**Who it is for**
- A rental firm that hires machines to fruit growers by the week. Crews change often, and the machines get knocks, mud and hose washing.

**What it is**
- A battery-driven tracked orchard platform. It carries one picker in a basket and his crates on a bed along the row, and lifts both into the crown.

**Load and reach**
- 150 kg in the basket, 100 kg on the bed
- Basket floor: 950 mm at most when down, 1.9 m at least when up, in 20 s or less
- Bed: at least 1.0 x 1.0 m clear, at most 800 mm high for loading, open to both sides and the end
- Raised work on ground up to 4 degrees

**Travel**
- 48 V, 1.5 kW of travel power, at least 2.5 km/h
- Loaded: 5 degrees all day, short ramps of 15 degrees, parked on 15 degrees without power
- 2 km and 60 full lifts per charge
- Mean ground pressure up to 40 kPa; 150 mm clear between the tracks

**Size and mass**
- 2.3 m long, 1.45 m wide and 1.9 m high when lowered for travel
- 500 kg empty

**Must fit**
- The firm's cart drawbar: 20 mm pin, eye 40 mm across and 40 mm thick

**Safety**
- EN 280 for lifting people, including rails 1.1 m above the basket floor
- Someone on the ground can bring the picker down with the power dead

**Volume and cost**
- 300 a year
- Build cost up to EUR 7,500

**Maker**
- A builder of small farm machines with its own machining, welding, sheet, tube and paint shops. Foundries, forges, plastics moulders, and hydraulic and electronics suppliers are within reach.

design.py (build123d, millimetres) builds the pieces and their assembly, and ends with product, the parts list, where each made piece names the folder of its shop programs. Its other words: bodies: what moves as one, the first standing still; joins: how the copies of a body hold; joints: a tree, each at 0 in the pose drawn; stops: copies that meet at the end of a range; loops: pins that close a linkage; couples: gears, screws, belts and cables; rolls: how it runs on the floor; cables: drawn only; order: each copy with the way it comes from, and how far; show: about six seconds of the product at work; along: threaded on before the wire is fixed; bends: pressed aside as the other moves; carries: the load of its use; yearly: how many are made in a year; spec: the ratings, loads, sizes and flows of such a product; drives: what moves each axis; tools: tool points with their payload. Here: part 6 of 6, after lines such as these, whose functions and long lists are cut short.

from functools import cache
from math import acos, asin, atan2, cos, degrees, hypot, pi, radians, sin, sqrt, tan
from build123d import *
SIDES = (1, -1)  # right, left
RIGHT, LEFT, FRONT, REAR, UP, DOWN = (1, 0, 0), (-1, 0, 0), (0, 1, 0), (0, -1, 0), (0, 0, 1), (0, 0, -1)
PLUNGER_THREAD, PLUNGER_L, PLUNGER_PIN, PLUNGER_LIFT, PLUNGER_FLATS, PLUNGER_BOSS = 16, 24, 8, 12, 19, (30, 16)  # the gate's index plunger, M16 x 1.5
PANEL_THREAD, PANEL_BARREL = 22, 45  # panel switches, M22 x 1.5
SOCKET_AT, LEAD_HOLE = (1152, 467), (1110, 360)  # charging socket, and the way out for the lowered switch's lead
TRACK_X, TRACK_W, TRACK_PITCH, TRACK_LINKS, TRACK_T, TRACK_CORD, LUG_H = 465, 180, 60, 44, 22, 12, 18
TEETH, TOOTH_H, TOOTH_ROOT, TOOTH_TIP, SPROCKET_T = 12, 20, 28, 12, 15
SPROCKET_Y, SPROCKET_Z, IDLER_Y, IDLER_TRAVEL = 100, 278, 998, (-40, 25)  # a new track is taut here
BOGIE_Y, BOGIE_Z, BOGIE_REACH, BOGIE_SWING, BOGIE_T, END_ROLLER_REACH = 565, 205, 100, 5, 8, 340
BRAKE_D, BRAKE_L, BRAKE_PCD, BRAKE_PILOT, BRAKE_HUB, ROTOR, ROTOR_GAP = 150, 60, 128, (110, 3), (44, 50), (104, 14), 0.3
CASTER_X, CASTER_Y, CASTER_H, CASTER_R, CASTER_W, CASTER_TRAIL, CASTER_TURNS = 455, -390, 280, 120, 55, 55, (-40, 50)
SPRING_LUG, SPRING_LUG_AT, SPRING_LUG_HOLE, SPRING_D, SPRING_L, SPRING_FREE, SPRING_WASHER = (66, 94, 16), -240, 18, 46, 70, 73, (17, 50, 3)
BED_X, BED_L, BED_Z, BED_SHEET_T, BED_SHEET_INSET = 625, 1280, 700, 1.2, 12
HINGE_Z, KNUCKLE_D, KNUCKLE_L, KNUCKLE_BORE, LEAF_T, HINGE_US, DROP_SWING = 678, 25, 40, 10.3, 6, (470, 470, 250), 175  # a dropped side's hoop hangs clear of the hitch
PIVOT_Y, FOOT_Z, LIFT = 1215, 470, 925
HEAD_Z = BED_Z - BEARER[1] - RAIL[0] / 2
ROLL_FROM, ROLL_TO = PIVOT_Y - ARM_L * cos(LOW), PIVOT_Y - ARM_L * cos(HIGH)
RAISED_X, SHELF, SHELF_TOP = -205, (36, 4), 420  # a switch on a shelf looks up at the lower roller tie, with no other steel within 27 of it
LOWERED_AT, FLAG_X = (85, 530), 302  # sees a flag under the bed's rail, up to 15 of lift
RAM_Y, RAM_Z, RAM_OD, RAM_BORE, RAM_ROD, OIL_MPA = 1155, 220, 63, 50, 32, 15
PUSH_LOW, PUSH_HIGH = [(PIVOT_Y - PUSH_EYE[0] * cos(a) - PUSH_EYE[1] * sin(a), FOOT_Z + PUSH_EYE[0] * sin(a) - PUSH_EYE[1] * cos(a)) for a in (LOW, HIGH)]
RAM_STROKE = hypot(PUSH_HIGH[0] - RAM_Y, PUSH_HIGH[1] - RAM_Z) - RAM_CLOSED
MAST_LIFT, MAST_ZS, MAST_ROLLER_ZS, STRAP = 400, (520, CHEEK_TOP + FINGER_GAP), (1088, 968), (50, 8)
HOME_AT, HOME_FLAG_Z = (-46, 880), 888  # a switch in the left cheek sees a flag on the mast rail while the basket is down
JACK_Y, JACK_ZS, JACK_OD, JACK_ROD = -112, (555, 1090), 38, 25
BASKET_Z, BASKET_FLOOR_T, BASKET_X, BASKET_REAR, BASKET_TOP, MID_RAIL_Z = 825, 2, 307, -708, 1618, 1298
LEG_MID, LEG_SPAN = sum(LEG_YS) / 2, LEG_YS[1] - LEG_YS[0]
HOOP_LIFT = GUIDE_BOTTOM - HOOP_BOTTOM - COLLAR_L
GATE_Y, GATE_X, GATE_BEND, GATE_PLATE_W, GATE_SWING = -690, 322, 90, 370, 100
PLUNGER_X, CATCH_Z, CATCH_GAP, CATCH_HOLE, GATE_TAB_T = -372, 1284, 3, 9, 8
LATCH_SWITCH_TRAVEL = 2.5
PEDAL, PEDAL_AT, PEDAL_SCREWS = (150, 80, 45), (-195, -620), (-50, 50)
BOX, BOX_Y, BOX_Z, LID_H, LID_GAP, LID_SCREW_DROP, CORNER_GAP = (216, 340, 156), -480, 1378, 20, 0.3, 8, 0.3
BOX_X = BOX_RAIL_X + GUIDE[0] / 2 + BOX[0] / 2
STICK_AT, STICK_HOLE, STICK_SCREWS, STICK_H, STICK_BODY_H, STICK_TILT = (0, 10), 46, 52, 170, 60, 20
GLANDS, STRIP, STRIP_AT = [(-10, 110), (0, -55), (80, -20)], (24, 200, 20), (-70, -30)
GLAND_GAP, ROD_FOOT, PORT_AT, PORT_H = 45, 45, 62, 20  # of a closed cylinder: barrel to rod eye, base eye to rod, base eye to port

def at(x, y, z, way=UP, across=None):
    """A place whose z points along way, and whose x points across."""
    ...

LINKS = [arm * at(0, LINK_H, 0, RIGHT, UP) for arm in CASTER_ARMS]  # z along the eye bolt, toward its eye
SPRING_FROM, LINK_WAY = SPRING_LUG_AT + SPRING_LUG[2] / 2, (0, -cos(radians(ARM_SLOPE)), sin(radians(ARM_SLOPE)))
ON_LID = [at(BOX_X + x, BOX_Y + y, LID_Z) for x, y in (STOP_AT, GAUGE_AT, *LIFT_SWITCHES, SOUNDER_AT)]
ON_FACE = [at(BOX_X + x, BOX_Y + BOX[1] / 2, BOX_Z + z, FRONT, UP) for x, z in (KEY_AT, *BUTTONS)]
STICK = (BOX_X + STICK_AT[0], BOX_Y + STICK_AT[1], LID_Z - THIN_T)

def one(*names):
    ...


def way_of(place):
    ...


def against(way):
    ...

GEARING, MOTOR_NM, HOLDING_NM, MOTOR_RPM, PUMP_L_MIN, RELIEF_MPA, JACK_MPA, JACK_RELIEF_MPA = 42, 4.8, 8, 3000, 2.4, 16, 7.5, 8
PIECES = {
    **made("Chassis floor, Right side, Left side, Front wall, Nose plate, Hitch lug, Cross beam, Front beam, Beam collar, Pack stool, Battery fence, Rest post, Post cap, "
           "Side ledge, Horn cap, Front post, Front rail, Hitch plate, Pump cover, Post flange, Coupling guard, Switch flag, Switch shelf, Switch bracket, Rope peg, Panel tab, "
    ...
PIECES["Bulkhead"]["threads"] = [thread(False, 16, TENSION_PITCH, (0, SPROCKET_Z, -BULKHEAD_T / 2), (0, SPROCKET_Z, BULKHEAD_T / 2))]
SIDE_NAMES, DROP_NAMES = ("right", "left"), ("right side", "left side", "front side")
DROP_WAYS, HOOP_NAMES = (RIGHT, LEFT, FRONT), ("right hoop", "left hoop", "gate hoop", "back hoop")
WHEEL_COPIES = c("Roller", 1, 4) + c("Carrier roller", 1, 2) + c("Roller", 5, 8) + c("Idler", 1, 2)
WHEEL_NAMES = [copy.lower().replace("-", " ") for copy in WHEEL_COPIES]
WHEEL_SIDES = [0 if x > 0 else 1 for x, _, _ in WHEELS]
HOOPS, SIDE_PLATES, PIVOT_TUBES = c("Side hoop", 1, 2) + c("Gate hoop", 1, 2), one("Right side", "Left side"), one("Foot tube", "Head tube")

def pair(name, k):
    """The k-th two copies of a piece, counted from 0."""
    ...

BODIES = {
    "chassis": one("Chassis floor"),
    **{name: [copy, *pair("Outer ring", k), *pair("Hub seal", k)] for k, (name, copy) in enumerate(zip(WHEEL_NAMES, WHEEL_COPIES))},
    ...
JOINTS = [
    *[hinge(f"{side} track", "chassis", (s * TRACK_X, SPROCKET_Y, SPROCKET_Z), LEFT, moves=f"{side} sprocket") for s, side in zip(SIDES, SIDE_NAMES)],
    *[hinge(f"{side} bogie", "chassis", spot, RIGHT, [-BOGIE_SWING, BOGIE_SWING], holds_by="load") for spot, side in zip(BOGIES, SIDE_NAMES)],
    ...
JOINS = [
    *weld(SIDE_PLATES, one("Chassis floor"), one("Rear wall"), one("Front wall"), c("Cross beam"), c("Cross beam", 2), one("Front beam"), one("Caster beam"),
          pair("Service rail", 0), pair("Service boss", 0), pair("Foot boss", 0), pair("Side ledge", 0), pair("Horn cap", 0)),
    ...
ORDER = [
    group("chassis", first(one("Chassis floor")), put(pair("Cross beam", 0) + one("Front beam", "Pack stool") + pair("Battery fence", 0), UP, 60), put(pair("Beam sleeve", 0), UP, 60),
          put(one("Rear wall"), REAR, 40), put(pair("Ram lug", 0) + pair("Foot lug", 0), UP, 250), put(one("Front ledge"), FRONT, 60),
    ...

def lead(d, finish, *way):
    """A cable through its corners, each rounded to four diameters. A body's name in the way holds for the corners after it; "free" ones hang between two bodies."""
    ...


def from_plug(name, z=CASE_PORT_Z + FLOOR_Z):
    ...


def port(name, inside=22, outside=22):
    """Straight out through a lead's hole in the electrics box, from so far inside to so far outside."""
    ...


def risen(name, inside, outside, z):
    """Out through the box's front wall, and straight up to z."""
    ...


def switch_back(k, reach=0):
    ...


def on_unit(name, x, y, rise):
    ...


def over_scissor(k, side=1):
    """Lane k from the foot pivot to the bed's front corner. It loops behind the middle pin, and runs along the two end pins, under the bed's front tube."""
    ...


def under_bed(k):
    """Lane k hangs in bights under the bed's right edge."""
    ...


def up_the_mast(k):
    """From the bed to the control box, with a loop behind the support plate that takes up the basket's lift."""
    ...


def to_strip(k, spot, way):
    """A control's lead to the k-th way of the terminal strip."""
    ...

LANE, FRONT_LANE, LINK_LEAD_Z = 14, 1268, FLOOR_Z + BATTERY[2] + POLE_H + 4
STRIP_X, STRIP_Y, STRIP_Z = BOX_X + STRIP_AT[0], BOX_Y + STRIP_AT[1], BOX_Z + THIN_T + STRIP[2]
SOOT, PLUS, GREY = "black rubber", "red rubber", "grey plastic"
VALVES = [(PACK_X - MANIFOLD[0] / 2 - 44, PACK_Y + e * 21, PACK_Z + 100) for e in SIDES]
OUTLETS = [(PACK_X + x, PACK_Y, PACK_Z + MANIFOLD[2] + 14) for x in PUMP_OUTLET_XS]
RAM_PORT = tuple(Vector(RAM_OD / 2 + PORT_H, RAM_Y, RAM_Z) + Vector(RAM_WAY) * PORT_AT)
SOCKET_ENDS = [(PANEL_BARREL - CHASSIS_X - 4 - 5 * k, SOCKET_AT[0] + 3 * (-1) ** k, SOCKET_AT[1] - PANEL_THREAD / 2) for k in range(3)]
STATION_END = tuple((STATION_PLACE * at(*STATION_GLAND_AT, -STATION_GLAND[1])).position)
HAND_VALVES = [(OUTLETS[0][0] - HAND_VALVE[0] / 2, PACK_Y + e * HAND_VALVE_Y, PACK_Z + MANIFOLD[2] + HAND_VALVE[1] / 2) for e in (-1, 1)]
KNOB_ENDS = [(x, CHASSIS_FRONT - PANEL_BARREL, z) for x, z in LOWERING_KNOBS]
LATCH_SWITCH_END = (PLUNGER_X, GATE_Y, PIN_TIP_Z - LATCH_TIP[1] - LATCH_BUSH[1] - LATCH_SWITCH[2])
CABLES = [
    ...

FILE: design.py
    lead(5, GREY, on_unit("Controller", -20, 60, 0), on_unit("Controller", -20, 60, 45), on_unit("Converter", -30, -10, 68), on_unit("Converter", -30, -10, 0)),
    lead(6, GREY, *from_plug("supply", 255), on_unit("Converter", 25, 0, 32), on_unit("Converter", 25, 0, 0)),
    lead(5, GREY, *from_plug("controller", 300), on_unit("Controller", 0, 60, 53), on_unit("Controller", 0, 60, 0)),
    lead(5, GREY, *from_plug("contactor", 300), on_unit("Contactor", 24, -12, 36), on_unit("Contactor", 24, -12, 0)),
    lead(4, GREY, *from_plug("tilt", 240), on_unit("Tilt switch", -20, 0, 25), on_unit("Tilt switch", -20, 0, 0)),
    lead(6, GREY, *from_plug("left brake", 305), *port("left brake", 55), (-233, 300, 286), (-190, 230, SPROCKET_Z), (-190, SPROCKET_Y + BRAKE_D / 2, SPROCKET_Z)),
    lead(6, GREY, *from_plug("right brake", 310), *port("right brake", 55), (-216, 326, 286), (210, 326, SPROCKET_Z), (210, SPROCKET_Y + BRAKE_D / 2, SPROCKET_Z)),
    lead(6, GREY, *from_plug("holding brake", 312), *port("holding brake", 55), (-209, 310, 275), (-150, 310, 300), (222, 310, 300), (222, 262.5, 335.2)),
    lead(5, GREY, *from_plug("pump", 290), *port("pump", 30, 52), (75, 791, 275), (75, 1045, 248), (160, 1130, 255), (160, 1130, 285)),
    *[lead(5, GREY, *from_plug(name, 300), *port(name, 30, 843 - y), (x, y, 288), (x, *valve[1:]), valve) for name, x, y, valve in (("lift valve", 58, 804, VALVES[0]), ("basket valve", 66, 796, VALVES[1]))],
    lead(6, PLUS, on_unit("Fuse", 18, 10, 0), on_unit("Fuse", 18, 10, 76), *risen("charge plus", 70, 28, 380), (*SOCKET_ENDS[0][:2], 400), SOCKET_ENDS[0]),
    lead(6, SOOT, on_unit("Controller", -10, 50, 3), *risen("charge minus", 70, 27, 365), (*SOCKET_ENDS[1][:2], 385), SOCKET_ENDS[1]),
    lead(4, GREY, *from_plug("charger", 285), *risen("charger", 70, 19, 350), (*SOCKET_ENDS[2][:2], 370), SOCKET_ENDS[2]),
    lead(4, GREY, *from_plug("raised", 280), *risen("raised", 60, 19, 385), (RAISED_X, 1100, 385), switch_back(0, 25), switch_back(0)),
    lead(4, GREY, *from_plug("lowered", 280), *risen("lowered", 60, 19, LEAD_HOLE[1]), (-262, *LEAD_HOLE), (-338, *LEAD_HOLE), (-338, LOWERED_AT[0] + 70, LEAD_HOLE[1]), (-368, LOWERED_AT[0], 440),
         switch_back(1, 18), switch_back(1)),
    *[lead(12, SOOT, *from_plug(name), *port(name, 22, 50), (-120 + 16 * k, 1172 + LANE * k, 438), *over_scissor(k), *under_bed(k), *up_the_mast(k))
      for k, name in enumerate(("control", "safety"))],
    lead(8, SOOT, *from_plug("station", 261), *port("station", 22, 42), (-190, 1186, 252), (-265, STATION_END[1], 252), (-280, *STATION_END[1:]), STATION_END),
    lead(5, SOOT, *from_plug("home", 289), *port("home", 22, 24), (-140, 1173, 438), *over_scissor(0, -1), (-570, HOME_AT[0], 610), (*switch_back(2, 24)[:2], 610), switch_back(2, 24), switch_back(2)),
    # The latch switch is wired on through the foot switch's housing and lead.
    lead(4, SOOT, "basket", LATCH_SWITCH_END, (PLUNGER_X, GATE_Y, 1210), (-345, -667, 1190), (-322, -667, 1150), (-322, -667, 850), (-290, -671, 833), (-290, PEDAL_AT[1], BASKET_Z + 6), (PEDAL_AT[0] - PEDAL[0] / 2, PEDAL_AT[1], BASKET_Z + 6)),
    *[to_strip(k, tuple(place.position + Vector(way_of(place)) * -PANEL_BARREL), against(way_of(place))) for k, place in enumerate(ON_FACE + ON_LID, 1)],
    to_strip(10, (*STICK[:2], STICK[2] - STICK_BODY_H), DOWN),
    lead(9, SOOT, "basket", (PEDAL_AT[0] + PEDAL[0] / 2, PEDAL_AT[1], BASKET_Z + 6), (280, PEDAL_AT[1], BASKET_Z + 6), (300, PEDAL_AT[1], 1240), (345, PEDAL_AT[1] + 20, 1250), (BOX_X + GLANDS[2][0], BOX_Y + GLANDS[2][1], 1290),
         (BOX_X + GLANDS[2][0], BOX_Y + GLANDS[2][1], BOX_Z + 65), (STRIP_X, STRIP_Y - 78, BOX_Z + 65), (STRIP_X, STRIP_Y - 78, STRIP_Z)),
    # A Bowden cable from each lowering knob to its own valve
    lead(5, SOOT, KNOB_ENDS[0], (KNOB_ENDS[0][0], 1185, KNOB_ENDS[0][2]), (KNOB_ENDS[0][0], 1145, 345), (KNOB_ENDS[0][0], 890, 345), (115, 890, 360), (115, *HAND_VALVES[0][1:]), HAND_VALVES[0]),
    lead(5, SOOT, KNOB_ENDS[1], (KNOB_ENDS[1][0], 905, KNOB_ENDS[1][2]), (100, 905, KNOB_ENDS[1][2]), (100, *HAND_VALVES[1][1:]), HAND_VALVES[1]),
    # Hydraulic hoses, DN 6 compact, 22 MPa, G 1/4. The basket's has an in-line swivel where it runs along each end pin
    lead(12, SOOT, OUTLETS[0], (*OUTLETS[0][:2], 430), (92, 1085, 428), "free", (92, *RAM_PORT[1:]), "lift barrel", RAM_PORT),
    lead(12, SOOT, OUTLETS[1], (*OUTLETS[1][:2], 430), (190, 1100, 432), "free", (190, PIVOT_Y + 23, 438), *over_scissor(2), *under_bed(2), (340, -70, 616), (200, -70, 590), (110, -30, 590), (0, -30, JACK_ZS[0] + PORT_AT),
         (0, JACK_Y + JACK_OD / 2 + PORT_H, JACK_ZS[0] + PORT_AT)),
]

TRACK_NM = 0.9 * GEARING * MOTOR_NM / 2
RAM_AREA, JACK_AREA = pi * RAM_BORE ** 2 / 4, pi * JACK_ROD ** 2 / 4

product = {
    "name": "Tracked orchard harvesting platform",
    "yearly": 300,
    "pieces": PIECES,
    "bodies": BODIES,
    "joins": JOINS,
    "joints": JOINTS,
    "loops": [
        {"between": ["lift rod", "inner arms"], "at": [0, *PUSH_LOW], "axis": RIGHT},
        {"between": ["jack rod", "basket"], "at": [0, JACK_Y, JACK_ZS[1]], "axis": RIGHT},
        {"between": ["chassis", "outer arms"], "type": "slot", "at": [0, ROLL_FROM, FOOT_Z], "axis": RIGHT, "along": FRONT},
        {"between": ["bed", "inner arms"], "type": "slot", "at": [0, ROLL_FROM, HEAD_Z], "axis": RIGHT, "along": FRONT},
        *[{"between": [f"{side} link", f"{side} caster arm"], "type": "slot", "at": list((link * at(0, 0, SPRING_LUG_AT)).position), "axis": RIGHT, "along": LINK_WAY} for link, side in zip(LINKS, SIDE_NAMES)],
    ],
    "bends": [[f"Caster spring-{k}", f"Spring lug-{k}"] for k in (1, 2)],
    "couples": [{"follows": name, "drive": f"{SIDE_NAMES[k]} track", "between": [copy, f"Sprocket-{k + 1}"], "belt": f"Track-{k + 1}"} for name, copy, k in zip(WHEEL_NAMES, WHEEL_COPIES, WHEEL_SIDES)],
    # It runs on its tracks; the casters only trail and catch the basket's overhang
    "rolls": {"along": FRONT, "wheels": [[f"{side} caster", f"Caster tyre-{k + 1}"] for k, side in enumerate(SIDE_NAMES)]},
    "stops": [
        *[{"joint": "lift", "at": RAM_STROKE, "between": [f"Cam follower-{follower}", f"Rail stop-{stop}"]} for follower, stop in ((3, 1), (4, 2), (1, 3), (2, 4))],
        *[{"joint": "basket lift", "at": MAST_LIFT, "between": [f"Cam follower-{follower}", f"Rail stop-{stop}"]} for follower, stop in ((6, 5), (8, 6))],
        *[{"joint": f"{side} bogie", "at": e * BOGIE_SWING, "between": [f"Bogie plate-{2 * k + 1}", f"Track cap-{k + 1}"]} for k, side in enumerate(SIDE_NAMES) for e in SIDES],
        *[{"joint": f"{side} caster arm", "at": 0, "between": [f"Spring lug-{k + 1}", f"Lock nut M16-{k + 1}"]} for k, side in enumerate(SIDE_NAMES)],
        {"joint": "gate", "at": 0, "between": ["Gate bow-2", "Gate catch-1"]},
        {"joint": "gate", "at": GATE_SWING, "between": ["Gate bow-1", "Post leaf-2"]},
        *[{"joint": name, "at": 0, "between": [HOOPS[k], f"Hoop guide-{2 * k + 1}"]} for k, name in enumerate(HOOP_NAMES)],
        *[{"joint": name, "at": HOOP_LIFT, "between": [f"Collar-{2 * k + 1}", f"Hoop guide-{2 * k + 1}"]} for k, name in enumerate(HOOP_NAMES)],
        *[{"joint": name, "at": DROP_SWING, "between": [f"Drop leaf-{2 * k + 1}", (pair("Frame side", 0) + one("Frame front"))[k]]} for k, name in enumerate(DROP_NAMES)],
    ],

    "drives": [
        # The motor's spring brake holds both tracks through the gearing, with 336 N m, and the differential lock that springs in with it ties them together; each has its own steering brake behind the differential.
        *[{"joint": f"{side} track", "with": f"{SIDE_NAMES[1 - k]} track", "by": ["Axle case-1", f"Axle output-{k + 1}"], "rated": round(TRACK_NM), "peak": 250, "speed": round(6 * MOTOR_RPM / GEARING), "brake": True}
          for k, side in enumerate(SIDE_NAMES)],
        # The cylinders push only, and sink by weight; their brake is the closed lock valve
        *[{"joint": joint, "by": one(f"{name} barrel", f"{name} rod"), "rated": round(working * area), "peak": round(relief * area), "speed": round(PUMP_L_MIN * 1e6 / 60 / area), "brake": True}
          for joint, name, area, working, relief in (("lift", "Lift", RAM_AREA, OIL_MPA, RELIEF_MPA), ("basket lift", "Jack", JACK_AREA, JACK_MPA, JACK_RELIEF_MPA))],
    ],
    "tools": [{"on": "Basket floor-1", "at": [0, LEG_MID, BASKET_Z], "payload_kg": 150}, {"on": "Bed sheet-1", "at": [0, BED_L / 2, BED_Z], "payload_kg": 100}],
    "carries": [{"on": ["Basket floor-1"], "newtons": 1500}, {"on": ["Bed sheet-1"], "newtons": 1000}],
    "cables": CABLES,
    "order": ORDER,
    "show": [
        {"move": {f"{side} swivel": -turn for side, turn in zip(SIDE_NAMES, CASTER_TURNS)} | {name: HOOP_LIFT for name in HOOP_NAMES}, "seconds": 0.5},
        {"move": {"roll": -TEETH * TRACK_PITCH, "right track": -360, "left track": -360}, "seconds": 1.2},
        {"move": {"lift": RAM_STROKE}, "seconds": 1.6},
        {"move": {"basket lift": MAST_LIFT}, "seconds": 1},
        {"move": {"basket lift": 0, "lift": 0}, "seconds": 1.6},
        {"move": {"gate latch": PLUNGER_LIFT, "latch switch": LATCH_SWITCH_TRAVEL}, "seconds": 0.2},
        {"move": {"gate": GATE_SWING}, "seconds": 0.8},
    ],
    "spec": {"grams": 500000, "volts": 48, "watts": 1500},
}
